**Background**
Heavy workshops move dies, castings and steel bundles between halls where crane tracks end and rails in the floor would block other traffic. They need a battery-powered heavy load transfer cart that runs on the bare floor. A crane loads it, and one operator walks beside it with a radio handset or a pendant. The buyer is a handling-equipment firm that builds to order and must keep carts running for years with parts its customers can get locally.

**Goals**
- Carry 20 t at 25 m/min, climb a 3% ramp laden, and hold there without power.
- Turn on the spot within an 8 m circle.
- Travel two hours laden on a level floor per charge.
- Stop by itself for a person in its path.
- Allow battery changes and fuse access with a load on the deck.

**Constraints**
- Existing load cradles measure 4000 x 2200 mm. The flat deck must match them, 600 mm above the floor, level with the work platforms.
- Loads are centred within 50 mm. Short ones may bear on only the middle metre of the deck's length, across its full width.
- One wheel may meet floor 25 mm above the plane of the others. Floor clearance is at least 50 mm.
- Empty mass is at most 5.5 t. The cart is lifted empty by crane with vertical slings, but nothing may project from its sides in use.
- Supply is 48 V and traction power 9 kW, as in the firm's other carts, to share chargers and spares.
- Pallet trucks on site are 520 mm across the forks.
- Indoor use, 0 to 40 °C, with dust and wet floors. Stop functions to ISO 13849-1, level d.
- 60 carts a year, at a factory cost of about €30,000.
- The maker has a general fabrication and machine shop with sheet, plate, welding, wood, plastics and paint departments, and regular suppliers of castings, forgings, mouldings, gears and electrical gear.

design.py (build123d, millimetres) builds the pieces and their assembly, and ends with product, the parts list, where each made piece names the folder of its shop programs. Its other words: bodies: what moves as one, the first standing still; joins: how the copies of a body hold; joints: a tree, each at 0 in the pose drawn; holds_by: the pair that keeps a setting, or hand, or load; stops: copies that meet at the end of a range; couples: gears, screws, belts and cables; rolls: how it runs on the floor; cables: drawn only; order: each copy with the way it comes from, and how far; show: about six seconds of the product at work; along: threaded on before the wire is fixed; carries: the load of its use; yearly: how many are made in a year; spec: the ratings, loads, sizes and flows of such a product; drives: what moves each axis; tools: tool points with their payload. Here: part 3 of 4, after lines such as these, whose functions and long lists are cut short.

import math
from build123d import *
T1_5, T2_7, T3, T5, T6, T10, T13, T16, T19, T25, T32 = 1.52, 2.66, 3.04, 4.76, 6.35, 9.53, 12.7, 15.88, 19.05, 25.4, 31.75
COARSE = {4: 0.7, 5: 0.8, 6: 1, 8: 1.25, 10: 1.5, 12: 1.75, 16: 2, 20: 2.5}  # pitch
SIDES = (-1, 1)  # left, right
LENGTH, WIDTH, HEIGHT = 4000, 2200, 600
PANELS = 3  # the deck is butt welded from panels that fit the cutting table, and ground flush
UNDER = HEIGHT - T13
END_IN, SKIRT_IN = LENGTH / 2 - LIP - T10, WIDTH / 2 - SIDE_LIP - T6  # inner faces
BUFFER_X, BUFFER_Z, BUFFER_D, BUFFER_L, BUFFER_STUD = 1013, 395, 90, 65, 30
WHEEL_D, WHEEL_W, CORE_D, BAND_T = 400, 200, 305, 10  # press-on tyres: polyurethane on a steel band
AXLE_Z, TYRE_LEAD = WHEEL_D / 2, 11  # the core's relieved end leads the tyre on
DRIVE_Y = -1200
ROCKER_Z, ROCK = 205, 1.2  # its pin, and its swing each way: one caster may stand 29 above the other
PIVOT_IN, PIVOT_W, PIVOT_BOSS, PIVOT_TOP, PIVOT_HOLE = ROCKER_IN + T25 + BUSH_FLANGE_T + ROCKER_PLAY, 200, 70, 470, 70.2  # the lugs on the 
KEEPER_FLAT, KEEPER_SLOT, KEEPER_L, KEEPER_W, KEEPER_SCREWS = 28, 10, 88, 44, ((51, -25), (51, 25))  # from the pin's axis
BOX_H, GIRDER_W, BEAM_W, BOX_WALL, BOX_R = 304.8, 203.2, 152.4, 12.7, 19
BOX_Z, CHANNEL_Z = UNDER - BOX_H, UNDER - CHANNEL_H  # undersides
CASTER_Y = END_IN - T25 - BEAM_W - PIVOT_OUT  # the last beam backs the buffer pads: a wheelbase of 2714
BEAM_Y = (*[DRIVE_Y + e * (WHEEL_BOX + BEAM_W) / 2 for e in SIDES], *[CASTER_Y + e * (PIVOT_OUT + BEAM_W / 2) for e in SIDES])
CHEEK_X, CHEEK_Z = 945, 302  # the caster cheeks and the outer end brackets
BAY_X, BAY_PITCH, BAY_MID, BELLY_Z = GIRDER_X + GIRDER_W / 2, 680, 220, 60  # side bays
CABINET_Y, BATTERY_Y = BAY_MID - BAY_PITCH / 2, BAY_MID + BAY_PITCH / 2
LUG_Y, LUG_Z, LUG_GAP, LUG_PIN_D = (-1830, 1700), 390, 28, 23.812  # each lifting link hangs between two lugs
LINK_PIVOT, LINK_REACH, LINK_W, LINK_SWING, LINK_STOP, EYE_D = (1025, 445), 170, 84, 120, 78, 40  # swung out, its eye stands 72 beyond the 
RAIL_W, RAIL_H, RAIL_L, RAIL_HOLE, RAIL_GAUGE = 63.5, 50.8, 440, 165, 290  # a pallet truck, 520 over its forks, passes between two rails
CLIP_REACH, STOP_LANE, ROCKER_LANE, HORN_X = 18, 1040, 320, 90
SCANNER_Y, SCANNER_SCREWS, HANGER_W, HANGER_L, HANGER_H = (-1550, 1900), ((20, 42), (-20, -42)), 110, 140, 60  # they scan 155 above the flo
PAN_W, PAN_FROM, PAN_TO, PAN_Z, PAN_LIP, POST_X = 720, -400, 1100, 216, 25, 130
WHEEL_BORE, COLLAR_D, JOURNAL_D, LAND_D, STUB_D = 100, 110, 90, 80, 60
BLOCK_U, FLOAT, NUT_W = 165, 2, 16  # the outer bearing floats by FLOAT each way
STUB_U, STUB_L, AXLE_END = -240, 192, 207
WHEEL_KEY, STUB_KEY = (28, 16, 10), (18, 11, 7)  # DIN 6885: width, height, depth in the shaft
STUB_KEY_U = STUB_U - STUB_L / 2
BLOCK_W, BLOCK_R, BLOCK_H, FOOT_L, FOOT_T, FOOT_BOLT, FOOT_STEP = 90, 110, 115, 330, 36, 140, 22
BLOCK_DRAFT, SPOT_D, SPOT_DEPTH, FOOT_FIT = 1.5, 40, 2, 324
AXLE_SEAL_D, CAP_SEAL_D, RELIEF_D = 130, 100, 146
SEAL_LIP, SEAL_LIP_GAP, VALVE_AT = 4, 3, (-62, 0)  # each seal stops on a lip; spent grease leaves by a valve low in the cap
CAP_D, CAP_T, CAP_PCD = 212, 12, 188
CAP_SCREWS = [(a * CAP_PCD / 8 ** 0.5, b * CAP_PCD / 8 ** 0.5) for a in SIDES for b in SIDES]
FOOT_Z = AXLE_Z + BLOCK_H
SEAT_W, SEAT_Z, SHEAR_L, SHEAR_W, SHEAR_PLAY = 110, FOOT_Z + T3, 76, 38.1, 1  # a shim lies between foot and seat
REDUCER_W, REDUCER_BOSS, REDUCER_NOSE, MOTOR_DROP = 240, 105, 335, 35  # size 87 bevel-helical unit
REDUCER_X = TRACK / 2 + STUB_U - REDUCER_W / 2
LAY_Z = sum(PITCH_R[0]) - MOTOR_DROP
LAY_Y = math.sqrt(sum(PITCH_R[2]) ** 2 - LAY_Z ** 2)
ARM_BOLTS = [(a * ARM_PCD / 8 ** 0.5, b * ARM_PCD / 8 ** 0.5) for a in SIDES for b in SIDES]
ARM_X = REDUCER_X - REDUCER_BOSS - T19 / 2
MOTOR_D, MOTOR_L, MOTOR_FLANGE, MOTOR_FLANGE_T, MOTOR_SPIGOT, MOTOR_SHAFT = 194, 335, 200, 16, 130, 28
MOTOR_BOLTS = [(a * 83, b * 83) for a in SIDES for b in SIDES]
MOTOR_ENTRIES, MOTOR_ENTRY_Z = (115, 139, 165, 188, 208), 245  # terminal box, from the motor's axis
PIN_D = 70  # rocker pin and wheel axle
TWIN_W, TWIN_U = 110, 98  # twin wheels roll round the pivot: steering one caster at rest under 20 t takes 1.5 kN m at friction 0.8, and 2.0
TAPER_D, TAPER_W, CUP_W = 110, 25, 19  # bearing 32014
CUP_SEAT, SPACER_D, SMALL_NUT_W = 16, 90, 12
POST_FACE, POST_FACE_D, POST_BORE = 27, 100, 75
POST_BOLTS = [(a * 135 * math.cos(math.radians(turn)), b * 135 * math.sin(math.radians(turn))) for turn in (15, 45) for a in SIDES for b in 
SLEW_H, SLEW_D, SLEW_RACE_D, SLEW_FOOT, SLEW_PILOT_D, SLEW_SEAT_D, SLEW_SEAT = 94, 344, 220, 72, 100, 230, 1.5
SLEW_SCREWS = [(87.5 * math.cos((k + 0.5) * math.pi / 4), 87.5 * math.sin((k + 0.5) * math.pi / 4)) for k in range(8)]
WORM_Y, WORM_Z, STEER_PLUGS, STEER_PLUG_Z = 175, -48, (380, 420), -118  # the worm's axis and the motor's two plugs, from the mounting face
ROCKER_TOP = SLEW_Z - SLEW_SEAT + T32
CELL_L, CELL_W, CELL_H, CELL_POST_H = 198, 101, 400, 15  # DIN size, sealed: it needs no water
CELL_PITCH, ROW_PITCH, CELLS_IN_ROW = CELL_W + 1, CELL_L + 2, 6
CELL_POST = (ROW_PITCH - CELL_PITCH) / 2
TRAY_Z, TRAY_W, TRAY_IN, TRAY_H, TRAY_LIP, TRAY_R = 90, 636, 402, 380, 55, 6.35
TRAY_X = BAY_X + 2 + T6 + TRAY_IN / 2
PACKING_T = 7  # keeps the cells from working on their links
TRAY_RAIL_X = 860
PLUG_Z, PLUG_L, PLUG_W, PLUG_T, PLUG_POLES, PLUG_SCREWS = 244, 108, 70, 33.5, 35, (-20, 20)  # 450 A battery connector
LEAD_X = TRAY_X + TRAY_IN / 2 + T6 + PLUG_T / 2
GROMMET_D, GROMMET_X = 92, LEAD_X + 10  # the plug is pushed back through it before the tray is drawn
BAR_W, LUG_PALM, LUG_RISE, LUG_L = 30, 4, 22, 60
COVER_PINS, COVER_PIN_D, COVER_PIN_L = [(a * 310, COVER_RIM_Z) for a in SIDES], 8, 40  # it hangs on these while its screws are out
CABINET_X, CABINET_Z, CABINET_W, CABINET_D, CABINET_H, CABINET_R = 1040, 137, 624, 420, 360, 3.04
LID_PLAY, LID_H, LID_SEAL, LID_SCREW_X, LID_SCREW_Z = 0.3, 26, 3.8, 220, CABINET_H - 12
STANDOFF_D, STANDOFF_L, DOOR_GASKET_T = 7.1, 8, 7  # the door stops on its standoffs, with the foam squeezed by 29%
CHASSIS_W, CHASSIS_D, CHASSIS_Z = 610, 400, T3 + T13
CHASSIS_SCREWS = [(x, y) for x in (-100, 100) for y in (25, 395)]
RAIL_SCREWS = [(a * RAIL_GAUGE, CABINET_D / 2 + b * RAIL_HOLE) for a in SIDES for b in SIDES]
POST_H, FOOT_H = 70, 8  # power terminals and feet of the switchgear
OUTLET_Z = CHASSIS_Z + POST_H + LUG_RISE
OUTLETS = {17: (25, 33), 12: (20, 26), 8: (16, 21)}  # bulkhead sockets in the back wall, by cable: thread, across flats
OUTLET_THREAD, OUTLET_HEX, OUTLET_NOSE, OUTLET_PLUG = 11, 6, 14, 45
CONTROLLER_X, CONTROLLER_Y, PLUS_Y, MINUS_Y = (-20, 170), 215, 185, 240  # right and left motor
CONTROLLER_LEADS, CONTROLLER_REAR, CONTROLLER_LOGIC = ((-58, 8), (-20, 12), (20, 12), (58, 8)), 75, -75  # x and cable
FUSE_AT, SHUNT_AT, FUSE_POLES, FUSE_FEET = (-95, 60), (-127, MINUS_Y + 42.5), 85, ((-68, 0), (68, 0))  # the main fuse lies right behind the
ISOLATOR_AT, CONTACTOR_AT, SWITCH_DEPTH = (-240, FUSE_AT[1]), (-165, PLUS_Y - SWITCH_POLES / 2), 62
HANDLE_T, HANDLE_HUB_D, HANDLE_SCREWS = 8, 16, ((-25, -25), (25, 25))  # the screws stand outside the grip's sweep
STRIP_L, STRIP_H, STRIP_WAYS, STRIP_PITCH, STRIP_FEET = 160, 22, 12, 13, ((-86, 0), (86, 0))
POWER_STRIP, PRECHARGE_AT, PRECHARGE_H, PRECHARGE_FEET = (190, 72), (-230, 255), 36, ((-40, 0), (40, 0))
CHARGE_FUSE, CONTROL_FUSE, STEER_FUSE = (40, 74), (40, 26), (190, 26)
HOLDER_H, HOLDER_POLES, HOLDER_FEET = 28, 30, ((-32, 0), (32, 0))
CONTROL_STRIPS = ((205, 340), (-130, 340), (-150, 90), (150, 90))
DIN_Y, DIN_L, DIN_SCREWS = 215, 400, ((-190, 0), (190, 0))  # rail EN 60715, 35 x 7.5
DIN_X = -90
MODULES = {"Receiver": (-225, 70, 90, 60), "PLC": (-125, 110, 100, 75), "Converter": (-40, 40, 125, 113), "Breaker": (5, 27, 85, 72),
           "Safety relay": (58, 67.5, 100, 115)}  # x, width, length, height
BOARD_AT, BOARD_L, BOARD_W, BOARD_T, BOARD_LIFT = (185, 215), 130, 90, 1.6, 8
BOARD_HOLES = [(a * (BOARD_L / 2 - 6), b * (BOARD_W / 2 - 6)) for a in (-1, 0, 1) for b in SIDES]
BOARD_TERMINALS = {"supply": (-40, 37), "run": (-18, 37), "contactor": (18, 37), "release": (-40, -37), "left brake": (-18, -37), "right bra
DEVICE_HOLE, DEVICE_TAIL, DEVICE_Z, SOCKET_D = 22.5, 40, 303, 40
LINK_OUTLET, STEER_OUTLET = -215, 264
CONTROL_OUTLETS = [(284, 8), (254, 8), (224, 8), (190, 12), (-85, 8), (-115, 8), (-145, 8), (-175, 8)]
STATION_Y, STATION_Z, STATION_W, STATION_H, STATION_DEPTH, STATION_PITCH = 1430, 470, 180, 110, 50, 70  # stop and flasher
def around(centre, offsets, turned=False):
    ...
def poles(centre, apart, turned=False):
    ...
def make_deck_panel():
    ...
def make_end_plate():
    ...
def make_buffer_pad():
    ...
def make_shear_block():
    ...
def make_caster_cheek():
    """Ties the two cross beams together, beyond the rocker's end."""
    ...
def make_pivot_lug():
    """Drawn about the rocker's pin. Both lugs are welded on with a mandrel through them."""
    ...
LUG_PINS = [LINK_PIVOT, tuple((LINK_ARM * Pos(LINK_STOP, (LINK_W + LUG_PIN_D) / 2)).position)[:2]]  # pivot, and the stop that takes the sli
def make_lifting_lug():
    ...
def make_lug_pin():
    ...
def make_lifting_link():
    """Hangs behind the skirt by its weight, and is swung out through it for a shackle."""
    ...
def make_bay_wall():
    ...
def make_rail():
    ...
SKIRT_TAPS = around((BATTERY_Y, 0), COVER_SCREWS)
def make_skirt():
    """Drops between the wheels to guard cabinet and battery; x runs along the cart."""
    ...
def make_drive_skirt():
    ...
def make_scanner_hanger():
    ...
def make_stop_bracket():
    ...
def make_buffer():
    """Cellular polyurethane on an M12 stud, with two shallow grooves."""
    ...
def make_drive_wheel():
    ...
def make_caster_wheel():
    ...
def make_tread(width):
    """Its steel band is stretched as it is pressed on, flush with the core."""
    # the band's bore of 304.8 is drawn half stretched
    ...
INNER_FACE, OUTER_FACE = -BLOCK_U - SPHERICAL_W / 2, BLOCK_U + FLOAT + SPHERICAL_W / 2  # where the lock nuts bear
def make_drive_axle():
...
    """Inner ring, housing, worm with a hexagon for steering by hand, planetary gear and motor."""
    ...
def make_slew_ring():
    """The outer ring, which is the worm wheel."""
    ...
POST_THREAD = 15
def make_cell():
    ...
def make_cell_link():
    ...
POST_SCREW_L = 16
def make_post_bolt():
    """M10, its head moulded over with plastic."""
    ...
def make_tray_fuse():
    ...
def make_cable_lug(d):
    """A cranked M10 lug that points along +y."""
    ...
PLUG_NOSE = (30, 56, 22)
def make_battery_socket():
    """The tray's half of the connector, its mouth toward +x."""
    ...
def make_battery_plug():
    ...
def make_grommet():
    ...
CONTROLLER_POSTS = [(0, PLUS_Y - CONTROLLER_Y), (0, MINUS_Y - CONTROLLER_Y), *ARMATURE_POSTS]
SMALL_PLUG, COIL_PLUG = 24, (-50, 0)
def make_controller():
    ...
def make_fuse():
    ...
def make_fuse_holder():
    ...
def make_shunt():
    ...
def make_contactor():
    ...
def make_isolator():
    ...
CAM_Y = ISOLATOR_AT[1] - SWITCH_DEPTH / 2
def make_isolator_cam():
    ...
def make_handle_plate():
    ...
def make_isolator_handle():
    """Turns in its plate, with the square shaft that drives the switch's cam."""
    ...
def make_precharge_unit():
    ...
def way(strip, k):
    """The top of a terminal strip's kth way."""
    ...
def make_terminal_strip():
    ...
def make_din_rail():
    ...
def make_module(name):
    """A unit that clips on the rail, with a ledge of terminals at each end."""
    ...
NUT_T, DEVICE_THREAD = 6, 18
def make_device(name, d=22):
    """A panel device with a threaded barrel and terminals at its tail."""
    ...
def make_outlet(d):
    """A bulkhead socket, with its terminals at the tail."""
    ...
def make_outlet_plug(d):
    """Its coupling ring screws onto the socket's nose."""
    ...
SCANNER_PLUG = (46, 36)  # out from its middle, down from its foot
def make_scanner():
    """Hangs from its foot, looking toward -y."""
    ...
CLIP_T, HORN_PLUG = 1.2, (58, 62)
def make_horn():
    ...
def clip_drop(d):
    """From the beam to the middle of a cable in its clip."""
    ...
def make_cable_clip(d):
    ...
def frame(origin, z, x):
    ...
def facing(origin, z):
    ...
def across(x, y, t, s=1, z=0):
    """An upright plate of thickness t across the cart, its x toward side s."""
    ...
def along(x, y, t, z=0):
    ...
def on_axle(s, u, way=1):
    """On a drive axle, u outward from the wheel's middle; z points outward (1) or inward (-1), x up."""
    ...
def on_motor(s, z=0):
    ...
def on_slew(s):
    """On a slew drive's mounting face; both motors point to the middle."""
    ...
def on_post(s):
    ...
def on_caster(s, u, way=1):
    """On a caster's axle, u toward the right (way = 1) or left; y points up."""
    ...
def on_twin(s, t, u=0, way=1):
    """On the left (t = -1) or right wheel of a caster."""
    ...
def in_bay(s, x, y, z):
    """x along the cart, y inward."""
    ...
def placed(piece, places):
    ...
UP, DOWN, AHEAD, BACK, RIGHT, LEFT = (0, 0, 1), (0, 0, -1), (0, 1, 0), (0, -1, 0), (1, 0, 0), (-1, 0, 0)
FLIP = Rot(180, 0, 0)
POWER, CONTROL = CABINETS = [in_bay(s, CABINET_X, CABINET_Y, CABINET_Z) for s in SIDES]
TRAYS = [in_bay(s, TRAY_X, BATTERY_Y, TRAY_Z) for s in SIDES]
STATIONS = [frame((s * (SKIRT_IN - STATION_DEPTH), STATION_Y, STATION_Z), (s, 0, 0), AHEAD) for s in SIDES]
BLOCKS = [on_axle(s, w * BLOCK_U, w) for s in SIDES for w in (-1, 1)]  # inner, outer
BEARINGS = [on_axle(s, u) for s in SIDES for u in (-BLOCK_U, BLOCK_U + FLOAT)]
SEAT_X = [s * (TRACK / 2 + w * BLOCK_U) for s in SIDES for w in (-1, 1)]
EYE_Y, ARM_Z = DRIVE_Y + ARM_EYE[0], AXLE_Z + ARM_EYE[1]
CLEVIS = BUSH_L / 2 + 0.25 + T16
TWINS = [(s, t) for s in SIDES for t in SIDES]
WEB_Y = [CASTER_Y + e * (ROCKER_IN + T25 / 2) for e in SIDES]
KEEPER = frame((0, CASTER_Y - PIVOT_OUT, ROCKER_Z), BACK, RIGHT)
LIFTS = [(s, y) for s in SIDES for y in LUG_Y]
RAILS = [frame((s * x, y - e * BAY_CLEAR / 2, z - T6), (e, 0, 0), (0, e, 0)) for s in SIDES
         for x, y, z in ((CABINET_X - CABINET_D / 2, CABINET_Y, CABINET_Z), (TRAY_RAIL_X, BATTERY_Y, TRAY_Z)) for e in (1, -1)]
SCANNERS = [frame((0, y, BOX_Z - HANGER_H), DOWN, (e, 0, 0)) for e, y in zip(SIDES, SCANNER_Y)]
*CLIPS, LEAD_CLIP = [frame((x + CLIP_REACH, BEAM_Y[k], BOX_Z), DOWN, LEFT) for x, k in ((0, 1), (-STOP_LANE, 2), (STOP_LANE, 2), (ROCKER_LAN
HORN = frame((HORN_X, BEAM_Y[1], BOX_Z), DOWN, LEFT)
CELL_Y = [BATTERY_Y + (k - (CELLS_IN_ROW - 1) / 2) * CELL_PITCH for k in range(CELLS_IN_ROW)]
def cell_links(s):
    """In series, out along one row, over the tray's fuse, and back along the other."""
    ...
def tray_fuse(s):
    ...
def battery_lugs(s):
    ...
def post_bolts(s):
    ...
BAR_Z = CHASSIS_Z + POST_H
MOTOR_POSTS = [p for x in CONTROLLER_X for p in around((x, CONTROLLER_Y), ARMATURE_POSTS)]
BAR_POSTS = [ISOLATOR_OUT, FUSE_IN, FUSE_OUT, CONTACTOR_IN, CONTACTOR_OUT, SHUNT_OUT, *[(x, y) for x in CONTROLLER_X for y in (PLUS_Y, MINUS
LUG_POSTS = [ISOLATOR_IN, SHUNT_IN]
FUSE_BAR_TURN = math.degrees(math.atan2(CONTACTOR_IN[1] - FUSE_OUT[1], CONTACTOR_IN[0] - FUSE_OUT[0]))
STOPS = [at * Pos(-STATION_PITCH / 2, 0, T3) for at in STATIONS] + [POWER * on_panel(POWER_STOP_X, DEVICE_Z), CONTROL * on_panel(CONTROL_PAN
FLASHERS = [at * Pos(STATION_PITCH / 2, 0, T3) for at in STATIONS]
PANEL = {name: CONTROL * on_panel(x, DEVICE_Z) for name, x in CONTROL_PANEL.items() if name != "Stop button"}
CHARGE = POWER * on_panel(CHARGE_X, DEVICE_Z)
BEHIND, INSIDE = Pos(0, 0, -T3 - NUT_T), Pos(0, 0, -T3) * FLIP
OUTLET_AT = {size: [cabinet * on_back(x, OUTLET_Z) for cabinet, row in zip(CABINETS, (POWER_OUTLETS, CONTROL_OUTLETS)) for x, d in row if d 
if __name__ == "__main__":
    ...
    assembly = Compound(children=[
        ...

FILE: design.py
        *placed(make_caster_cheek(), [along(s * CHEEK_X, CASTER_Y, T19) for s in SIDES]),  # Caster cheek
        *placed(make_shear_block(), [frame((s * (CHEEK_X - (T19 + SHEAR_W) / 2), y - T19 / 2, UNDER - SHEAR_L / 2), AHEAD, UP) for s in SIDES for y in WEB_Y]),  # Rocker stop
        *placed(make_pivot_lug(), [across(0, CASTER_Y + e * (PIVOT_IN + T32 / 2), T32, 1, ROCKER_Z) for e in SIDES]),  # Pivot lug
        *placed(make_scanner_hanger(), [at * FLIP for at in SCANNERS]),  # Scanner hanger
        *placed(make_lifting_lug(), [across(0, y + e * (LUG_GAP + T13) / 2, T13, s) for s, y in LIFTS for e in SIDES]),  # Lifting lug
        *placed(make_lug_pin(), [facing((s * x, y, z), AHEAD) for s, y in LIFTS for x, z in LUG_PINS]),  # Lug pin
        *placed(make_lifting_link(), [across(s * LINK_PIVOT[0], y, T25, s, LINK_PIVOT[1]) for s, y in LIFTS]),  # Lifting link
        *placed(make_bay_wall(), [across(s * BAY_X, BAY_MID + k * BAY_PITCH, T10, s) for s in SIDES for k in (-1, 0, 1)]),  # Bay wall
        *placed(make_rail(), RAILS),  # Rail
        *placed(make_end_plate(), [across(0, e * (END_IN + T10 / 2), T10, -e) for e in (-1, 1)]),  # End plate
        *placed(make_buffer_pad(), [across(s * BUFFER_X, e * (END_IN - T25 / 2), T25, -e, BUFFER_Z) for e in (-1, 1) for s in SIDES]),  # Buffer pad
        *placed(make_skirt(), [along(s * (SKIRT_IN + T6 / 2), 0, T6) for s in SIDES]),  # Skirt
        *placed(make_drive_skirt(), [along(s * (SKIRT_IN + T6 / 2), 0, T6) for s in SIDES]),  # Drive skirt
        *placed(make_stop_bracket(), STATIONS),  # Stop bracket
        *placed(make_deck_panel(), [Pos(0, (k - (PANELS - 1) / 2) * LENGTH / PANELS, UNDER) for k in range(PANELS)]),  # Deck panel
        *placed(make_buffer(), [facing((s * BUFFER_X, e * (END_IN + T10), BUFFER_Z), (0, e, 0)) for e in (-1, 1) for s in SIDES]),  # Buffer
        # drive wheels and their bearings
        *placed(make_drive_axle(), [on_axle(s, 0) for s in SIDES]),  # Drive axle
        *placed(make_key(WHEEL_KEY), [on_axle(s, 0) * frame((WHEEL_BORE / 2 - WHEEL_KEY[2], 0, 0), RIGHT, UP) for s in SIDES]),  # Wheel key
        *placed(make_key(STUB_KEY), [on_axle(s, STUB_KEY_U) * frame((STUB_D / 2 - STUB_KEY[2], 0, 0), RIGHT, UP) for s in SIDES]),  # Reducer key
        *placed(make_drive_wheel(), [on_axle(s, 0) for s in SIDES]),  # Drive wheel
        *placed(make_tread(WHEEL_W), [on_axle(s, 0) for s in SIDES]),  # Drive tread
        *placed(make_axle_sleeve(), [on_axle(s, WHEEL_W / 2) for s in SIDES]),  # Axle sleeve
        *placed(make_stub_ring(), [on_axle(s, STUB_U) for s in SIDES]),  # Stub ring
        *placed(make_bearing_block(), BLOCKS),  # Bearing block
        *placed(make_block_shim(), [Pos(x, DRIVE_Y, FOOT_Z) for x in SEAT_X]),  # Block shim
        *placed(make_lip_seal(COLLAR_D, AXLE_SEAL_D, 12), [at * Pos(0, 0, SEAL_LIP - BLOCK_W / 2) for at in BLOCKS]),  # Axle seal
        *placed(make_spherical_inner(), BEARINGS),  # Axle bearing inner
        *placed(make_spherical_outer(), BEARINGS),  # Axle bearing outer
        *placed(make_lock_nut(JOURNAL_D, 120, NUT_W), [on_axle(s, u, w) for s in SIDES for u, w in ((INNER_FACE, -1), (OUTER_FACE, 1))]),  # Axle nut
        *placed(make_seal_cap(), [at * Pos(0, 0, BLOCK_W / 2) for at in BLOCKS[::2]]),  # Seal cap
        *placed(make_lip_seal(LAND_D, CAP_SEAL_D, 7), [at * Pos(0, 0, BLOCK_W / 2 + CAP_T - SEAL_LIP) * FLIP for at in BLOCKS[::2]]),  # Cap seal
        *placed(make_blind_cap(), [at * Pos(0, 0, BLOCK_W / 2) for at in BLOCKS[1::2]]),  # Blind cap
        *placed(make_hex_bolt(10, 25), [at * Pos(x, y, BLOCK_W / 2 + CAP_T) for at in BLOCKS for x, y in CAP_SCREWS]),  # Cap bolt
        *placed(make_grease_valve(), [at * Pos(*VALVE_AT, BLOCK_W / 2 + CAP_T) for at in BLOCKS]),  # Grease valve
        *placed(make_angle_nipple(), [frame((x, DRIVE_Y, AXLE_Z + SPOT_DEPTH - BLOCK_R), DOWN, BACK) for x in SEAT_X]),  # Angle nipple
        *placed(ring(37, 21, WASHER_T, 0.2), [facing((x, DRIVE_Y + e * FOOT_BOLT, FOOT_Z - FOOT_T + SPOT_DEPTH), DOWN) for x in SEAT_X for e in SIDES]),  # Block washer
        *placed(make_hex_bolt(20, 65), [facing((x, DRIVE_Y + e * FOOT_BOLT, FOOT_Z - FOOT_T + SPOT_DEPTH - WASHER_T), DOWN) for x in SEAT_X for e in SIDES]),  # Block bolt
        # reducers and motors
        *placed(make_reducer_case(), [Pos(s * REDUCER_X, DRIVE_Y, AXLE_Z) for s in SIDES]),  # Reducer case
        *placed(make_reducer_output(), [frame((s * REDUCER_X, DRIVE_Y, AXLE_Z), RIGHT, UP) for s in SIDES]),  # Reducer output
        *placed(make_reducer_lay_shaft(), [frame((s * REDUCER_X, DRIVE_Y + LAY_Y, AXLE_Z + LAY_Z), RIGHT, UP) for s in SIDES]),  # Reducer lay shaft
        *placed(make_reducer_bevel_shaft(), [frame((s * REDUCER_X, DRIVE_Y, AXLE_Z + LAY_Z), AHEAD, UP) for s in SIDES]),  # Reducer bevel shaft
        *placed(make_reducer_input(), [on_motor(s) for s in SIDES]),  # Reducer input
        *placed(make_end_washer(), [on_axle(s, STUB_U - REDUCER_W, -1) for s in SIDES]),  # End washer
        *placed(make_hex_bolt(20, 90), [on_axle(s, STUB_U - REDUCER_W - END_T, -1) for s in SIDES]),  # Retaining bolt
        *placed(make_torque_arm(), [along(s * ARM_X, DRIVE_Y, T19, AXLE_Z) for s in SIDES]),  # Torque arm
        *placed(make_hex_bolt(16, 40), [facing((s * (ARM_X - T19 / 2), DRIVE_Y + y, AXLE_Z + z), (-s, 0, 0)) for s in SIDES for y, z in ARM_BOLTS]),  # Arm bolt
        *placed(make_rubber_bush(), [facing((s * ARM_X, EYE_Y, ARM_Z), RIGHT) for s in SIDES]),  # Rubber bush
        *placed(make_hex_bolt(20, 100), [facing((s * (ARM_X - CLEVIS), EYE_Y, ARM_Z), (-s, 0, 0)) for s in SIDES]),  # Clevis bolt
        *placed(make_nylon_nut(), [facing((s * (ARM_X + CLEVIS), EYE_Y, ARM_Z), (s, 0, 0)) for s in SIDES]),  # Clevis nut
        *placed(make_motor_stator(), [on_motor(s) for s in SIDES]),  # Motor stator
        *placed(make_motor_rotor(), [on_motor(s) for s in SIDES]),  # Motor rotor
        *placed(ring(*MOTOR_BEARING, 1), [on_motor(s, z) for s in SIDES for z in MOTOR_BEARING_Z]),  # Motor bearing
        *placed(make_brake_hub(), [on_motor(s, DISC_Z) for s in SIDES]),  # Brake hub
        *placed(make_brake_disc(), [on_motor(s, DISC_Z) for s in SIDES]),  # Brake disc
        *placed(make_brake_plate(), [on_motor(s, PLATE_Z) for s in SIDES]),  # Brake plate
        *placed(make_brake_coil(), [on_motor(s, COIL_Z) for s in SIDES]),  # Brake coil
        *placed(make_brake_lever(), [on_motor(s) * LEVER_PIVOT for s in SIDES]),  # Brake lever
        *placed(make_motor_fan(), [on_motor(s, FAN_Z) for s in SIDES]),  # Motor fan
        *placed(make_fan_cowl(), [on_motor(s) for s in SIDES]),  # Fan cowl
        *placed(make_hex_bolt(12, 35), [on_motor(s, MOTOR_FLANGE_T) * Pos(x, y) for s in SIDES for x, y in MOTOR_BOLTS]),  # Motor bolt
        # rocker and casters
        Pos(0, CASTER_Y, ROCKER_TOP) * FLIP * make_rocker_plate(),  # Rocker plate-1
        *placed(make_rocker_web(), [across(0, y, T25, 1, ROCKER_Z) for y in WEB_Y]),  # Rocker web
        *placed(make_rocker_bush(), [facing((0, y + e * T25 / 2, ROCKER_Z), (0, e, 0)) for e, y in zip(SIDES, WEB_Y)]),  # Rocker bush
        frame((0, CASTER_Y, ROCKER_Z), AHEAD, RIGHT) * make_rocker_pin(),  # Rocker pin-1
        KEEPER * make_keeper_plate(),  # Keeper plate-1
        *placed(make_hex_bolt(12, 30), [KEEPER * Pos(x, y, T10) for x, y in KEEPER_SCREWS]),  # Keeper bolt
        *placed(make_slew_case(), [on_slew(s) for s in SIDES]),  # Slew case
        *placed(make_slew_ring(), [on_slew(s) for s in SIDES]),  # Slew ring
        *placed(make_cap_screw(16, 100), [on_slew(s) * Pos(x, y, -SLEW_FOOT) * FLIP for s in SIDES for x, y in SLEW_SCREWS]),  # Slew screw
        *placed(make_caster_post(), [on_post(s) for s in SIDES]),  # Caster post
        *placed(make_hex_bolt(16, 50), [on_post(s) * Pos(x, y, POST_UNDER + SPOT_DEPTH) * FLIP for s in SIDES for x, y in POST_BOLTS]),  # Caster bolt
        *placed(make_caster_wheel(), [on_twin(s, t) for s, t in TWINS]),  # Caster wheel
        *placed(make_tread(TWIN_W), [on_twin(s, t) for s, t in TWINS]),  # Caster tread
        *placed(make_cup(), [on_twin(s, t, CUP_SEAT, e) for s, t in TWINS for e in SIDES]),  # Wheel bearing cup
        *placed(make_cone(), [on_twin(s, t, CUP_SEAT, e) for s, t in TWINS for e in SIDES]),  # Wheel bearing cone
        *placed(make_lip_seal(SPACER_D, TAPER_D, 12), [on_twin(s, t, TWIN_W / 2 - 1, e) * FLIP for s, t in TWINS for e in SIDES]),  # Wheel seal
        *placed(make_outer_spacer(), [on_caster(s, u, way) for s in SIDES for u, way in ((POST_FACE, -s), (TWIN_U + CONE_BACK, -1), (TWIN_U + CONE_BACK, 1))]),  # Outer spacer
        *placed(make_caster_axle(), [on_caster(s, 0, s) for s in SIDES]),  # Caster axle
        *placed(make_adjusting_nut(), [on_caster(s, CASTER_NUT_U, t) for s, t in TWINS]),  # Caster nut

        *placed(make_set_screw(), [on_caster(s, CASTER_NUT_U, t) * SET_SCREW for s, t in TWINS]),  # Caster set screw
        # battery
        *placed(make_battery_tray(), TRAYS),  # Battery tray
        *placed(make_tray_wall(), [at * across(0, e * (TRAY_IN + T6) / 2, T6, 1, T5) for at in TRAYS for e in SIDES]),  # Tray wall
        *placed(make_cell_packing(), [at * along(e * (TRAY_W / 2 - T5 - PACKING_T / 2), 0, PACKING_T, TRAY_H / 2) for at in TRAYS for e in SIDES]),  # Cell packing
        *placed(make_cell(), [in_bay(s, TRAY_X + row * ROW_PITCH / 2, y, TRAY_Z + T5) for s in SIDES for row in SIDES for y in CELL_Y]),  # Cell
        *placed(make_cell_link(), [*cell_links(-1), *cell_links(1)]),  # Cell link
        *placed(make_tray_fuse(), [tray_fuse(s) for s in SIDES]),  # Tray fuse
        *placed(make_cable_lug(17), [*battery_lugs(-1), *battery_lugs(1), *[POWER * Pos(x, y, BAR_Z) for x, y in LUG_POSTS]]),  # Battery lug
        *placed(make_post_bolt(), [*post_bolts(-1), *post_bolts(1)]),  # Post bolt
        *placed(make_battery_socket(), [frame((s * LEAD_X, BATTERY_Y, PLUG_Z), RIGHT, AHEAD) for s in SIDES]),  # Battery socket
        *placed(make_cap_screw(6, 40), [facing((s * (LEAD_X + PLUG_T / 2), BATTERY_Y + y, PLUG_Z), (s, 0, 0)) for s in SIDES for y in PLUG_SCREWS]),  # Socket screw
        *placed(make_battery_plug(), [frame((s * LEAD_X, BATTERY_Y + PLUG_L / 2, PLUG_Z), RIGHT, AHEAD) for s in SIDES]),  # Battery plug
        *placed(make_grommet(), [across(s * GROMMET_X, BAY_MID + BAY_PITCH, T10, 1, PLUG_Z) for s in SIDES]),  # Grommet
        *placed(ring(*TRAY_WASHER, 0.2), [at * Pos(x, y, T5) for at in TRAYS for x, y in TRAY_BOLTS]),  # Tray washer
        *placed(make_hex_bolt(10, 25), [at * Pos(x, y, T5 + TRAY_WASHER[2]) for at in TRAYS for x, y in TRAY_BOLTS]),  # Tray bolt
        *placed(make_nut(10, 17, WELD_NUT_H), [Pos(s * (TRAY_RAIL_X + RAIL_HOLE), BATTERY_Y + e * RAIL_GAUGE, TRAY_Z - T6) * FLIP for s in SIDES for e in SIDES]),  # Weld nut
        *placed(make_service_cover(), [frame((s * (SKIRT_IN + T6), BATTERY_Y, 0), (s, 0, 0), (0, s, 0)) for s in SIDES]),  # Service cover
        *placed(make_cover_pin(), [facing((s * (SKIRT_IN + T6 + T5), BATTERY_Y + y, z), (-s, 0, 0)) for s in SIDES for y, z in COVER_PINS]),  # Cover pin
        *placed(make_countersunk_screw(), [facing((s * (SKIRT_IN + T6 + T5), y, z), (s, 0, 0)) for s in SIDES for y, z in SKIRT_TAPS]),  # Cover screw
        # cabinets
        POWER * make_power_cabinet(),  # Power cabinet-1
        CONTROL * make_control_cabinet(),  # Control cabinet-1
        *placed(make_cabinet_side(), [at * along(e * (CABINET_W + T3) / 2, 0, T3) for at in CABINETS for e in SIDES]),  # Cabinet side
        *placed(make_cabinet_lid(), [at * Pos(0, CABINET_D / 2, LID_TOP) * FLIP for at in CABINETS]),  # Cabinet lid
        *placed(make_lid_gasket(), [at * Pos(0, CABINET_D / 2, LID_TOP - T1_5) * FLIP for at in CABINETS]),  # Lid gasket
        *placed(make_clinch_nut(5), [at * hole * INSIDE for at in CABINETS for hole in LID_FIXINGS]),  # Lid nut
        *placed(make_button_screw(5, 8), [at * hole * Pos(0, 0, LID_PLAY + T1_5) for at in CABINETS for hole in LID_FIXINGS]),  # Lid screw
        *placed(ring(STANDOFF_D, 5, STANDOFF_L, 0.1), [at * hole * Pos(0, 0, -T3) for at in CABINETS for hole in DOOR_FIXINGS]),  # Door standoff
        *placed(make_cabinet_door(), [at * DOOR * Pos(0, 0, STANDOFF_L - T3) for at in CABINETS]),  # Cabinet door
        *placed(make_door_gasket(), [at * DOOR * Pos(0, 0, STANDOFF_L - T3) * FLIP for at in CABINETS]),  # Door gasket
        *placed(make_button_screw(5, 10), [at * hole * Pos(0, 0, STANDOFF_L) for at in CABINETS for hole in DOOR_FIXINGS]),  # Door screw
        POWER * Pos(0, 0, T3) * make_power_chassis(),  # Power chassis-1
        CONTROL * Pos(0, 0, T3) * make_control_chassis(),  # Control chassis-1
        *placed(make_button_screw(6, 12), [at * Pos(x, y) * FLIP for at in CABINETS for x, y in CHASSIS_SCREWS]),  # Chassis screw
        *placed(make_hex_bolt(10, 20), [at * Pos(x, y, -T6) * FLIP for at in CABINETS for x, y in RAIL_SCREWS]),  # Cabinet bolt
        *placed(make_outlet(17), OUTLET_AT[17]),  # Bulkhead socket M25
        *placed(make_outlet(12), OUTLET_AT[12]),  # Bulkhead socket M20
        *placed(make_outlet(8), OUTLET_AT[8]),  # Bulkhead socket M16
        *placed(make_nut(*OUTLETS[17], NUT_T), [at * BEHIND for at in OUTLET_AT[17]]),  # Bulkhead nut M25
        *placed(make_nut(*OUTLETS[12], NUT_T), [at * BEHIND for at in OUTLET_AT[12]]),  # Bulkhead nut M20
        *placed(make_nut(*OUTLETS[8], NUT_T), [at * BEHIND for at in OUTLET_AT[8]]),  # Bulkhead nut M16
        *placed(make_outlet_plug(17), [at * Pos(0, 0, OUTLET_HEX) for at in OUTLET_AT[17]]),  # Cable plug M25
        *placed(make_outlet_plug(12), [at * Pos(0, 0, OUTLET_HEX) for at in OUTLET_AT[12]]),  # Cable plug M20
        *placed(make_outlet_plug(8), [at * Pos(0, 0, OUTLET_HEX) for at in OUTLET_AT[8]]),  # Cable plug M16
        # power cabinet
        *placed(make_controller(), [POWER * Pos(x, CONTROLLER_Y, CHASSIS_Z) for x in CONTROLLER_X]),  # Motor controller
        POWER * Pos(*FUSE_AT, CHASSIS_Z) * make_fuse(),  # Main fuse-1
        POWER * Location((*SHUNT_AT, CHASSIS_Z), (0, 0, 90)) * make_shunt(),  # Shunt-1
        POWER * Pos(*ISOLATOR_AT, CHASSIS_Z) * make_isolator(),  # Isolator-1
        POWER * HANDLE * Pos(0, 0, -CAM_Y) * make_isolator_cam(),  # Isolator cam-1
        POWER * HANDLE * make_handle_plate(),  # Handle plate-1
        POWER * HANDLE * make_isolator_handle(),  # Isolator handle-1
        *placed(make_clinch_nut(4), [POWER * at * INSIDE for at in HANDLE_FIXINGS]),  # Handle nut
        *placed(make_cap_screw(4, 14), [POWER * at * Pos(0, 0, HANDLE_T) for at in HANDLE_FIXINGS]),  # Handle screw
        POWER * Pos(*CHARGE_FUSE, CHASSIS_Z) * make_fuse_holder(),  # Charge fuse-1
        POWER * Pos(*CONTROL_FUSE, CHASSIS_Z) * make_fuse_holder(),  # Control fuse-1
        POWER * Pos(*STEER_FUSE, CHASSIS_Z) * make_fuse_holder(),  # Steering fuse-1
        POWER * Location((*CONTACTOR_AT, CHASSIS_Z), (0, 0, -90)) * make_contactor(),  # Contactor-1
        POWER * Pos(*PRECHARGE_AT, CHASSIS_Z) * make_precharge_unit(),  # Precharge unit-1
        *placed(make_cap_screw(6, 20), [POWER * Pos(x, y, CHASSIS_Z + FOOT_H) for x, y in GEAR_FEET]),  # Switchgear screw
        POWER * Pos(0, FUSE_AT[1], BAR_Z) * make_isolator_bar(),  # Isolator bar-1
        POWER * Location((*FUSE_OUT, BAR_Z), (0, 0, FUSE_BAR_TURN)) * make_fuse_bar(),  # Fuse bar-1
        POWER * Pos(0, PLUS_Y, BAR_Z) * make_plus_bar(),  # Plus bar-1
        POWER * Pos(0, MINUS_Y, BAR_Z) * make_minus_bar(),  # Minus bar-1
        *placed(make_cable_lug(12), [POWER * Pos(x, y, BAR_Z) for x, y in MOTOR_POSTS]),  # Motor lug
        *placed(make_hex_bolt(10, 16), [POWER * Pos(x, y, BAR_Z + t) for t, posts in ((T3, BAR_POSTS), (LUG_PALM, LUG_POSTS + MOTOR_POSTS)) for x, y in posts]),  # Terminal bolt
        CHARGE * make_device("Charging socket", SOCKET_D),  # Charging socket-1
        CHARGE * BEHIND * make_nut(SOCKET_D, 50, NUT_T),  # Socket nut-1
        *placed(make_terminal_strip(), [POWER * Pos(*POWER_STRIP, CHASSIS_Z)] + [CONTROL * Pos(x, y, CHASSIS_Z) for x, y in CONTROL_STRIPS]),  # Terminal strip
        *placed(make_cap_screw(4, 20), [at * Pos(x, y, CHASSIS_Z + FOOT_H) for at, feet in ((POWER, POWER_TAPS[4]), (CONTROL, CONTROL_STRIP_FEET)) for x, y in feet]),  # Strip screw
        # control cabinet
        CONTROL * Pos(DIN_X, DIN_Y, CHASSIS_Z) * make_din_rail(),  # DIN rail-1
        *placed(make_cap_screw(4, 10), [CONTROL * Pos(x, y, CHASSIS_Z + 1) for x, y in around((DIN_X, DIN_Y), DIN_SCREWS)]),  # DIN screw
        CONTROL * Pos(MODULES["Receiver"][0], DIN_Y, CHASSIS_Z) * make_module("Receiver"),  # Receiver-1
        CONTROL * Pos(MODULES["PLC"][0], DIN_Y, CHASSIS_Z) * make_module("PLC"),  # PLC-1
        CONTROL * Pos(MODULES["Converter"][0], DIN_Y, CHASSIS_Z) * make_module("Converter"),  # Converter-1
        CONTROL * Pos(MODULES["Breaker"][0], DIN_Y, CHASSIS_Z) * make_module("Breaker"),  # Breaker-1
        CONTROL * Pos(MODULES["Safety relay"][0], DIN_Y, CHASSIS_Z) * make_module("Safety relay"),  # Safety relay-1
        *placed(ring(8, 4.2, BOARD_LIFT, 0.2), [CONTROL * Pos(x, y, CHASSIS_Z) for x, y in around(BOARD_AT, BOARD_HOLES)]),  # Board spacer
        CONTROL * Pos(*BOARD_AT, CHASSIS_Z + BOARD_LIFT) * make_relay_board(),  # Relay board-1
        *placed(make_cap_screw(4, 20), [CONTROL * Pos(x, y, CHASSIS_Z + BOARD_LIFT + BOARD_T) for x, y in around(BOARD_AT, BOARD_HOLES)]),  # Board screw
        PANEL["Antenna"] * make_device("Antenna"),  # Antenna-1
        PANEL["Gauge"] * make_device("Gauge"),  # Gauge-1
        PANEL["Key switch"] * make_device("Key switch"),  # Key switch-1
        PANEL["Green lamp"] * make_device("Green lamp"),  # Green lamp-1
        PANEL["Red lamp"] * make_device("Red lamp"),  # Red lamp-1
        PANEL["Mode switch"] * make_device("Mode switch"),  # Mode switch-1
        PANEL["Speed knob"] * make_device("Speed knob"),  # Speed knob-1
        PANEL["Brake switch"] * make_device("Brake switch"),  # Brake switch-1
        PANEL["Reset button"] * make_device("Reset button"),  # Reset button-1
        PANEL["Pendant socket"] * make_device("Pendant socket"),  # Pendant socket-1
        # stops, warning devices, scanners and cable ways
        *placed(make_device("Stop button"), STOPS),  # Stop button
        *placed(make_device("Flasher"), FLASHERS),  # Flasher
        *placed(make_nut(22, 27, NUT_T), [at * BEHIND for at in (*STOPS, *FLASHERS, *PANEL.values())]),  # Panel nut
        *placed(make_scanner(), SCANNERS),  # Scanner
        *placed(make_cap_screw(6, 16), [at * Pos(-x, y, FOOT_H) for at in SCANNERS for x, y in SCANNER_SCREWS]),  # Scanner screw
        HORN * make_horn(),  # Horn-1
        *placed(make_cable_clip(8), CLIPS),  # Cable clip
        LEAD_CLIP * make_cable_clip(17),  # Lead clip-1
        *placed(make_cap_screw(6, 12), [at * Pos(0, 0, CLIP_T) for at in (*CLIPS, LEAD_CLIP, HORN)]),  # Clip screw
        Location((0, PAN_Y, PAN_Z), (0, 180, 0)) * make_cable_pan(),  # Cable pan-1
        *placed(make_pan_post(), [Pos(x, y, PAN_Z) for x, y in PAN_POSTS]),  # Pan post
        *placed(ring(*PAN_WASHER, 0.2), [Pos(x, y, PAN_Z - T2_7) * FLIP for x, y in PAN_POSTS]),  # Pan washer
        *placed(make_hex_bolt(8, 130), [Pos(x, y, PAN_Z - T2_7 - PAN_WASHER[2]) * FLIP for x, y in PAN_POSTS]),  # Pan bolt
    ])


# ================================================================ harness
BEND = 3.6  # bend radius, in cable diameters
UPPER, LOWER, SIGNAL_Z = CABINET_Z + OUTLET_Z, PAN_Z + 10, PLUG_Z  # levels over the pan
CROSS_Y, STOP_Y, CLIP_Z = BAY_MID + BAY_PITCH + 75, BAY_MID + BAY_PITCH + 175, BOX_Z - clip_drop(8)
TAIL_Y, PLUG_BACK = CABINET_D - OUTLET_THREAD, CABINET_D + OUTLET_HEX + OUTLET_PLUG  # where a bulkhead socket's leads end, and its plug's cable starts
BOLT_TOP = BAR_Z + T3 + HEXAGON[10][1]


def cable(d, colour, corners, rocking=0):
    """A cable that runs straight between these corners and rounds each of them; so many of its last points ride on the rocker."""
    points = [Vector(c) for c in corners]
    ways = [(b - a).normalized() for a, b in zip(points, points[1:])]
    through = [(points[0], ways[0])]
    for corner, come, go in zip(points[1:], ways, ways[1:]):
        lead = BEND * d * math.tan(math.radians(come.get_angle(go)) / 2)
        through += [(corner - come * lead, come), (corner + go * lead, go)] if lead > 0.5 else []
    through.append((points[-1], ways[-1]))
    bodies = ["frame"] * (len(through) - rocking) + ["rocker"] * rocking
    return {"d": d, "finish": f"{colour} rubber", "through": [[body, [round(v, 2) for v in p], [round(v, 4) for v in w]] for body, (p, w) in zip(bodies, through)]}


def seen(place, *points):
    return [tuple((place * Pos(p)).position) for p in points]


def arch(place, d, colour, a, b, z):
    """From one terminal up, across at height z, and down to another."""
    return cable(d, colour, seen(place, a, (*a[:2], z), (*b[:2], z), b))


def from_device(place, d, colour, x, b, z=DEVICE_Z):
    """From the tail of a panel device back, across and down."""
    return cable(d, colour, seen(place, (x, DEVICE_TAIL, z), (x, DEVICE_TAIL + BEND * d + 2, z), (*b[:2], z), b))


def to_socket(place, d, colour, x, start, z=OUTLET_Z):
    """Inside a cabinet, straight back to the bulkhead socket at x."""
    return cable(d, colour, seen(place, (x, start, z), (x, TAIL_Y, z)))


def up_to_socket(place, d, colour, a, x, high, z=OUTLET_Z):
    """From a terminal up to this height, and over to the bulkhead socket at x."""
    return cable(d, colour, seen(place, a, (*a[:2], high), (x, TAIL_Y - 100, high), (x, TAIL_Y - 40, z), (x, TAIL_Y, z)))


def from_strip(x, d):
    """From the nearest way of a rear terminal strip of the control cabinet to the bulkhead socket at x."""
    near = min((way(CONTROL_STRIPS[x < 0], n) for n in range(STRIP_WAYS)), key=lambda p: abs(p[0] - x))
    return cable(d, "grey", seen(CONTROL, near, (x, near[1], OUTLET_Z), (x, TAIL_Y, OUTLET_Z)))


def from_plug(place, x):
    return seen(place, (x, PLUG_BACK, OUTLET_Z), (x, PLUG_BACK + 25, OUTLET_Z))


def from_control(k):
    return from_plug(CONTROL, CONTROL_OUTLETS[k][0])


def to_motor(s, start, entry, level):
    x, y, end, z = s * (REDUCER_X - entry), start[-1][1], DRIVE_Y + REDUCER_NOSE + MOTOR_ENTRY_Z, AXLE_Z - MOTOR_DROP
    return [*start, (x, y, level), (x, PAN_FROM - 15, level), (x, end + 45, z), (x, end, z)]


def motor_cables(s):
    """Field, two armature leads and speed sensor."""
    cables = []
    for (x, d), entry in zip(CONTROLLER_LEADS, MOTOR_ENTRIES[:4][::s]):
        outlet, colour = CONTROLLER_X[s < 0] + x, "orange" if d == 12 else "black"
        start = from_plug(POWER, outlet)
        over = [(s * 150, start[-1][1], UPPER)] if s > 0 else []
        cables += [to_socket(POWER, d, colour, outlet, CONTROLLER_Y + CONTROLLER_REAR + (LUG_L if d == 12 else SMALL_PLUG / 2)), cable(d, colour, to_motor(s, start + over, entry, LOWER))]
    return cables


def from_tray(s, z):
    """From a tray's plug outward, clear of the edge of the tray's side, and through the middle of the grommet."""
    return [(s * x, y, z) for x, y in ((LEAD_X, PLUG_END), (LEAD_X, PLUG_END + 20), (GROMMET_X, PLUG_END + 110), (GROMMET_X, CROSS_Y))]


def battery_cables(s):
    """From the end cells to the tray's socket, and from its plug to the isolator (left, plus) or the shunt (right, minus)."""
    x, low, high, back = s * LEAD_X, PLUG_Z - PLUG_POLES / 2, PLUG_Z + PLUG_POLES / 2, BATTERY_Y - PLUG_L / 2
    (inner, turn), (outer,) = seen(battery_lugs(s)[0], (0, LUG_L, LUG_RISE), (0, LUG_L + 30, LUG_RISE)), seen(battery_lugs(s)[1], (0, LUG_L, LUG_RISE))
    post, lane, colours = (ISOLATOR_IN, -250, ("red", "black")) if s < 0 else (SHUNT_IN, -200, ("black", "red"))
    end = from_plug(POWER, post[0])[::-1]
    return [cable(17, colours[0], [outer, (x, *outer[1:]), (x, outer[1], low), (x, back, low)]),
            cable(17, colours[1], [inner, turn, (x, *turn[1:]), (x, turn[1], high), (x, back, high)]),
            cable(17, colours[0], [*from_tray(s, low), (lane, CROSS_Y, low), (lane, end[0][1], low), *end]),
            to_socket(POWER, 17, colours[0], post[0], post[1] + LUG_L)]


def station_cables(s, outlet, lane):
    start, x = from_control(outlet), s * STOP_LANE
    (stop, behind), (flasher, _) = (seen(at, (0, 0, -DEVICE_TAIL), (0, 0, -DEVICE_TAIL - 36)) for at in (STOPS[s > 0] * Pos(-4, 0), FLASHERS[s > 0]))
    loop = seen(STOPS[s > 0], (5, 0, -DEVICE_TAIL), (5, 0, -DEVICE_TAIL - 22), (STATION_PITCH, 0, -DEVICE_TAIL - 22))
    return [cable(8, "grey", [*start, (lane, start[-1][1], SIGNAL_Z), (lane, STOP_Y, SIGNAL_Z), (s * 700, STOP_Y, SIGNAL_Z), (x, STOP_Y, CLIP_Z), (x, BEAM_Y[2] + 110, CLIP_Z),
                              (behind[0], BEAM_Y[2] + 180, STATION_Z), behind, stop]),
            cable(5, "grey", [*loop, flasher])]


def scanner_cables():
    (rear, behind), (front, before) = (seen(at, (SCANNER_PLUG[0], 0, SCANNER_PLUG[1]), (SCANNER_PLUG[0] + 80, 0, SCANNER_PLUG[1])) for at in SCANNERS)
    back, ahead, x = from_control(5), from_control(0), ROCKER_LANE
    return [cable(8, "grey", [*back, (0, back[-1][1], SIGNAL_Z), (0, BEAM_Y[1] + 190, SIGNAL_Z), (0, BEAM_Y[1] + 100, CLIP_Z), (0, DRIVE_Y, CLIP_Z), behind, rear]),
            cable(8, "grey", [*ahead, (x, ahead[-1][1], SIGNAL_Z), (x, CROSS_Y + 25, SIGNAL_Z), (x, BEAM_Y[2] - 50, CLIP_Z), (x, BEAM_Y[3] + 50, CLIP_Z), before, front])]


def steering_cables():
    """Supply and CAN to the left slew drive, in a bow that follows the rocker's 8 of travel, and on to the right one."""
    start, x, over, under = from_plug(POWER, STEER_OUTLET), -ROCKER_LANE, BOX_Z - 2, BOX_Z - clip_drop(17)
    (onward, inlet), (last, _) = (seen(on_slew(s), *[(a, WORM_Y, STEER_PLUG_Z) for a in STEER_PLUGS[::-1]]) for s in SIDES)
    return [cable(17, "black", [*start, (x, start[-1][1], over), (x, CROSS_Y + 25, over), (x, BEAM_Y[2] - BEAM_W / 2, under), (x, BEAM_Y[2] + 130, under), (x, CASTER_Y, under - 40),
                                (x, inlet[1], under), inlet], 3),
            cable(17, "black", [onward, (*onward[:2], onward[2] - 80), (*last[:2], last[2] - 80), last], 6)]


def on_holder(at, pole):
    return (*poles(at, HOLDER_POLES)[pole], CHASSIS_Z + HOLDER_H)


def on_precharge(x):
    return PRECHARGE_AT[0] + x, PRECHARGE_AT[1], CHASSIS_Z + PRECHARGE_H


def on_board(name):
    return (*around(BOARD_AT, [BOARD_TERMINALS[name]])[0], CHASSIS_Z + BOARD_LIFT + BOARD_T)


PLUG_END = BATTERY_Y + 1.5 * PLUG_L - PLUG_NOSE[0]
REAR_A, REAR_B, FRONT_A, FRONT_B = CONTROL_STRIPS
PANEL_WAYS = {"Gauge": (FRONT_A, 0), "Key switch": (FRONT_A, 2), "Green lamp": (FRONT_A, 6), "Red lamp": (FRONT_A, 9), "Mode switch": (FRONT_A, 11), "Speed knob": (FRONT_B, 0),
              "Brake switch": (FRONT_B, 4), "Reset button": (FRONT_B, 8), "Pendant socket": (FRONT_B, 9), "Stop button": (FRONT_B, 11)}


# ================================================================ product
def copies(name, first, count=1):
    return [f"{name}-{first + k}" for k in range(count)]


def of(name, s, count=1):
    """The copies of a piece on side s, where each side has count."""
    return copies(name, 1 + count * (s > 0), count)


def one(name, s):
    return of(name, s)[0]


def twin(name, s, t, count=1):
    """The copies of a piece in one wheel of a caster."""
    return copies(name, 1 + count * TWINS.index((s, t)), count)


def twin_name(s, t):
    return f"{side_name(s)} {'outer' if s == t else 'inner'} caster wheel"


def lift_name(k):
    s, y = LIFTS[k]
    return f"{side_name(s)} {'rear' if y < 0 else 'front'} lifting link"


def joined(how, these, those):
    return [[a, b, how] for a in these for b in those]


def paired(how, these, those):
    return [[a, b, how] for a, b in zip(these, those)]


def put(these, way=None, travel=100):
    return {"put": these, "from": list(way), "travel": travel} if way else {"put": these}


def group(name, steps, way, travel):
    return [{"group": name, "steps": steps}, put([f"@{name}"], way, travel)]


def thread(male, d, start, end, pitch=None):
    return {"male": male, "d": d, "pitch": pitch or COARSE[d], "from": list(start), "to": list(end)}


def axial(male, d, pitch, start, end):
    return [thread(male, d, (0, 0, start), (0, 0, end), pitch)]


def post_threads(posts, top):
    return [thread(False, 10, (x, y, top), (x, y, top - POST_THREAD)) for x, y in posts]


def made(name, material, finish, **more):
    return {name: {"folder": name.lower().replace(" ", "_"), "material": material, "finish": finish, **more}}


def bought(name, what, finish, material, grams, threads=None):
    return {name: {"bought": what, "finish": finish, "material": material, "grams": grams, **({"threads": threads} if threads else {})}}


def side_name(s):
    return "left" if s < 0 else "right"


S235, S355, C45, CRMO, DC01, STEEL = "mild steel S235", "structural steel S355", "steel C45", "alloy steel 42CrMo4", "steel DC01", "steel"
YELLOW, DARK, GREY, BLUE, BLACK = "#f0bc2c paint", "#2c2e30 paint", "#d0d2cf paint", "#2f86c4 paint", "black plastic"
REDUCER = "shaft-mounted three-stage bevel-helical reducer, size 87, 74.9:1, 2700 N m, 4000 N m briefly"
MOTOR = "DC traction motor 48 V 4.5 kW 1500 rpm IP44, with speed sensor and spring-applied brake 24 V 45 N m with latching hand release"
SLEW = "enclosed self-locking worm slew drive 61:1, 4200 N m, 300 kN axial, with planetary gearbox 40:1 and servo motor 48 V 750 W 3000 rpm with CAN driver and absolute encoder"
ISOLATOR, ISOLATOR_HANDLE = "battery isolator switch 500 A, with detents", "padlockable door handle with shaft for the isolator"
DEVICE = axial(True, 22, 1.5, 0, -DEVICE_THREAD)
# Screws are of grade 8.8 and are set with medium thread-locker; those of the cell posts and power terminals have a locking patch.
FASTENERS = {"Cap bolt": "ISO4017 M10x25", "Block bolt": "ISO4017 M20x65", "Block washer": "ISO7089 M20", "Retaining bolt": "ISO4017 M20x90", "Arm bolt": "ISO4017 M16x40",
             "Clevis bolt": "ISO4017 M20x100", "Clevis nut": "ISO7040 M20", "Motor bolt": "ISO4017 M12x35", "Slew screw": "ISO4762 M16x100",
             "Caster bolt": "ISO4017 M16x50", "Keeper bolt": "ISO4017 M12x30", "Socket screw": "ISO4762 M6x40", "Tray bolt": "ISO4017 M10x25",
             "Cover screw": "ISO10642 M5x10", "Lid screw": "ISO7380 M5x8", "Chassis screw": "ISO7380 M6x12", "Cabinet bolt": "ISO4017 M10x20", "Switchgear screw": "ISO4762 M6x20",
             "Terminal bolt": "ISO4017 M10x16", "Strip screw": "ISO4762 M4x20", "DIN screw": "ISO4762 M4x10", "Board screw": "ISO4762 M4x20", "Scanner screw": "ISO4762 M6x16",
             "Lid nut": "CLINCH M5", "Handle nut": "CLINCH M4", "Door standoff": "STANDOFF M5x8", "Door screw": "ISO7380 M5x10", "Handle screw": "ISO4762 M4x14",
             "Caster set screw": "ISO4026 M6x10", "Clip screw": "ISO4762 M6x12", "Pan bolt": "ISO4017 M8x130",
             "Pan washer": "ISO7089 M8", "Tray washer": "ISO7089 M10"}
PIECES = [
    *[made(n, S355, YELLOW) for n in ("Girder", "Cross beam", "Cross member", "Stringer", "Short stringer", "Drive cheek", "Axle seat", "Torque lug", "Caster cheek", "Pivot lug", "Lifting lug", "Lug pin")],
    *[made(n, S235, YELLOW) for n in ("Deck panel", "End plate", "Buffer pad", "End bracket", "Shear block", "Bay wall", "Rail", "Skirt", "Drive skirt", "Stop bracket", "Scanner hanger", "Service cover")],
    made("Rocker stop", S235, YELLOW, folder="shear_block"),
    *[made(n, S355, DARK) for n in ("Torque arm", "Rocker plate", "Rocker web", "Lifting link")],
    *[made(n, S235, DARK) for n in ("Battery tray", "Tray wall")],
    *[made(n, DC01, GREY) for n in ("Power cabinet", "Control cabinet", "Cabinet side", "Cabinet lid", "Cabinet door")],
    *[made(n, S235, "zinc steel") for n in ("Keeper plate", "Pan post")],
    *[made(n, C45, "blackened steel") for n in ("Axle sleeve", "Stub ring", "Seal cap", "Blind cap", "End washer", "Outer spacer")],
    *[made(n, "cast steel", DARK) for n in ("Drive wheel", "Caster wheel")],
    *[made(n, "copper", "tin") for n in ("Isolator bar", "Fuse bar", "Plus bar", "Minus bar")],
    *[made(n, "aluminium 5052-H32", "aluminium") for n in ("Power chassis", "Control chassis")],
    made("Drive axle", CRMO, STEEL, threads=axial(True, JOURNAL_D, 2, INNER_FACE - 20, INNER_FACE) + axial(True, JOURNAL_D, 2, AXLE_END, OUTER_FACE)),
    made("Rocker pin", CRMO, STEEL),
    made("Caster axle", CRMO, STEEL, threads=[t for e in SIDES for t in axial(True, PIN_D, 2, e * CASTER_AXLE_END, e * CASTER_NUT_U)]),
    *[made(n, "ductile iron", DARK) for n in ("Bearing block", "Caster post")],
    *[made(n, "galvanised steel DX51D", "zinc steel") for n in ("Cable pan", "Block shim")],
    *[made(n, "foam", "black foam") for n in ("Lid gasket", "Door gasket")],
    made("Cell packing", "rubber EPDM", "black rubber"),
    made("Relay board", "FR4", "green plastic"),
    {name: {"bought": size} for name, size in FASTENERS.items()},
    bought("Buffer", "cellular polyurethane buffer 90 x 65 with stud M12", "#cc2c28 plastic", "TPU", 330, axial(True, 12, 1.75, 0, -BUFFER_STUD)),
    bought("Wheel key", "parallel key DIN 6885 A 28 x 16 x 160", STEEL, STEEL, 540),
    bought("Reducer key", "parallel key DIN 6885 A 18 x 11 x 160", STEEL, STEEL, 240),
    bought("Axle bearing inner", "spherical roller bearing 22218", STEEL, STEEL, 2150),
    bought("Axle bearing outer", "spherical roller bearing 22218", STEEL, STEEL, 1250),
    bought("Wheel bearing cone", "tapered roller bearing 32014", STEEL, STEEL, 560),
    bought("Wheel bearing cup", "tapered roller bearing 32014", STEEL, STEEL, 280),
    bought("Drive tread", "press-on tyre 400 x 200 x 304.8, cast polyurethane 95 Shore A on a steel band, 8 t", "#8c5a32 rubber", "polyurethane", 25400),
    bought("Caster tread", "press-on tyre 400 x 110 x 304.8, cast polyurethane 95 Shore A on a steel band, 4 t", "#8c5a32 rubber", "polyurethane", 13800),
    bought("Rocker bush", "flanged bronze bush 70 x 85 with graphite plugs", "bronze", "bronze", 720),
    bought("Slew case", SLEW, BLUE, "cast iron", 40000),
    bought("Slew ring", SLEW, STEEL, STEEL, 22000, [thread(False, 16, (x, y, -SLEW_H), (x, y, RING_THREAD - SLEW_H)) for x, y in POST_BOLTS]),
    bought("Axle nut", "self-locking slotted nut M90 x 2", STEEL, STEEL, 550, axial(False, JOURNAL_D, 2, 0, NUT_W)),
    bought("Caster nut", "lock nut KMK 14, M70 x 2", STEEL, STEEL, 240,
           axial(False, PIN_D, 2, 0, SMALL_NUT_W) + [thread(False, 6, (SMALL_NUT_D / 2, 0, SMALL_NUT_W / 2), (PIN_D / 2, 0, SMALL_NUT_W / 2))]),
    bought("Axle seal", "shaft seal DIN 3760 A 110 x 130 x 12", "black rubber", "rubber NBR", 70),
    bought("Cap seal", "shaft seal DIN 3760 A 80 x 100 x 7", "black rubber", "rubber NBR", 35),
    bought("Wheel seal", "shaft seal DIN 3760 A 90 x 110 x 12", "black rubber", "rubber NBR", 60),
    bought("Grease valve", "grease relief valve M8, 0.2 bar", "brass", "brass", 6, axial(True, 8, 1.25, 0, -6)),
    bought("Angle nipple", "grease nipple DIN 71412 C M8, 90 degrees", "brass", "brass", 9, axial(True, 8, 1.25, 0, -6)),
    bought("Rubber bush", "rubber-metal bush 20 x 60 x 41", "black rubber", "rubber NR", 220),
    bought("Reducer case", REDUCER, BLUE, "cast iron", 56000,
           [thread(False, 16, (s * REDUCER_BOSS, y, z), (s * (REDUCER_BOSS - ARM_THREAD), y, z)) for s in SIDES for y, z in ARM_BOLTS]
           + [thread(False, 12, (x, REDUCER_NOSE, z - MOTOR_DROP), (x, REDUCER_NOSE - FLANGE_THREAD, z - MOTOR_DROP)) for x, z in MOTOR_BOLTS]),

    *[bought(f"Reducer {n}", REDUCER, STEEL, STEEL, grams) for n, grams in (("output", 22000), ("lay shaft", 6000), ("bevel shaft", 3400), ("input", 600))],
    *[bought(n, MOTOR, finish, material, grams) for n, finish, material, grams in (
        ("Motor stator", BLUE, STEEL, 34000), ("Motor rotor", "copper", STEEL, 19000), ("Motor bearing", STEEL, STEEL, 350), ("Brake hub", "blackened steel", STEEL, 250),
        ("Brake disc", "#4a382c plastic", "bakelite", 400), ("Brake plate", STEEL, STEEL, 1700), ("Brake coil", "zinc steel", STEEL, 6500), ("Motor fan", BLACK, "PP", 150),
        ("Fan cowl", BLUE, STEEL, 1200), ("Brake lever", "zinc steel", STEEL, 280))],
    bought("Cell", "sealed lead-acid (AGM) traction cell 2 V 400 Ah", "#4f9a3c plastic", "PP", 24000, post_threads(poles((0, 0), 2 * CELL_POST, True), CELL_H + CELL_POST_H)),
    bought("Cell link", "insulated cell connector 90 mm2, 102 centres", BLACK, "copper", 110),
    bought("Post bolt", "insulated pole screw M10 x 16", BLACK, STEEL, 22, axial(True, 10, 1.5, 0, -POST_SCREW_L)),
    bought("Tray fuse", "shrouded bolted-tag fuse 500 A 80 V DC, slotted for 100 to 110 centres", "white plastic", "copper", 220),
    bought("Cover pin", "dowel pin ISO 2338 8 x 40", STEEL, STEEL, 16),
    bought("Weld nut", "weld nut DIN 929 M10", YELLOW, S235, 10, axial(False, 10, 1.5, 0, WELD_NUT_H)),
    bought("Battery lug", "insulated cranked cable lug 70 mm2 M10", BLACK, "copper", 60),
    bought("Motor lug", "cranked cable lug 35 mm2 M10", "tin", "copper", 35),
    bought("Battery socket", "keyed battery connector 450 A, socket", "#2a56a8 plastic", "PC", 260),
    bought("Battery plug", "keyed battery connector 450 A, plug", "#2a56a8 plastic", "PC", 260),
    bought("Grommet", "open grommet 92", "black rubber", "rubber EPDM", 35),
    *[piece for d, (m, _) in OUTLETS.items() for piece in (
        bought(f"Bulkhead socket M{m}", f"keyed bulkhead socket M{m} x 1.5, IP67, for a {d} mm cable", BLACK, "PA6", 3 * m,
               axial(True, m, 1.5, 0, -OUTLET_THREAD) + axial(True, m, 1.5, OUTLET_HEX + OUTLET_NOSE, OUTLET_HEX)),
        bought(f"Bulkhead nut M{m}", f"lock nut M{m} x 1.5", BLACK, "PA6", 3, axial(False, m, 1.5, 0, NUT_T)),
        bought(f"Cable plug M{m}", f"keyed plug with coupling ring M{m} x 1.5, IP67, for a {d} mm cable", BLACK, "PA6", 3 * m, axial(False, m, 1.5, 0, OUTLET_NOSE)))],
    bought("Motor controller", "four-quadrant DC motor controller 48 V 300 A with CAN and enable input", BLACK, "aluminium", 3900, post_threads(CONTROLLER_POSTS, POST_H)),
    bought("Main fuse", "fuse 400 A 80 V DC in its holder", "#b8322a plastic", "PBT-GF30", 350, post_threads(poles((0, 0), FUSE_POLES), POST_H)),
    bought("Charge fuse", "strip fuse 80 A 80 V DC in its holder", "#b8322a plastic", "PBT-GF30", 50),
    bought("Control fuse", "strip fuse 15 A 80 V DC in its holder", "#b8322a plastic", "PBT-GF30", 50),
    bought("Steering fuse", "strip fuse 60 A 80 V DC in its holder", "#b8322a plastic", "PBT-GF30", 50),
    bought("Shunt", "current shunt 500 A 50 mV on its base", "brass", "brass", 400, post_threads(poles((0, 0), FUSE_POLES), POST_H)),
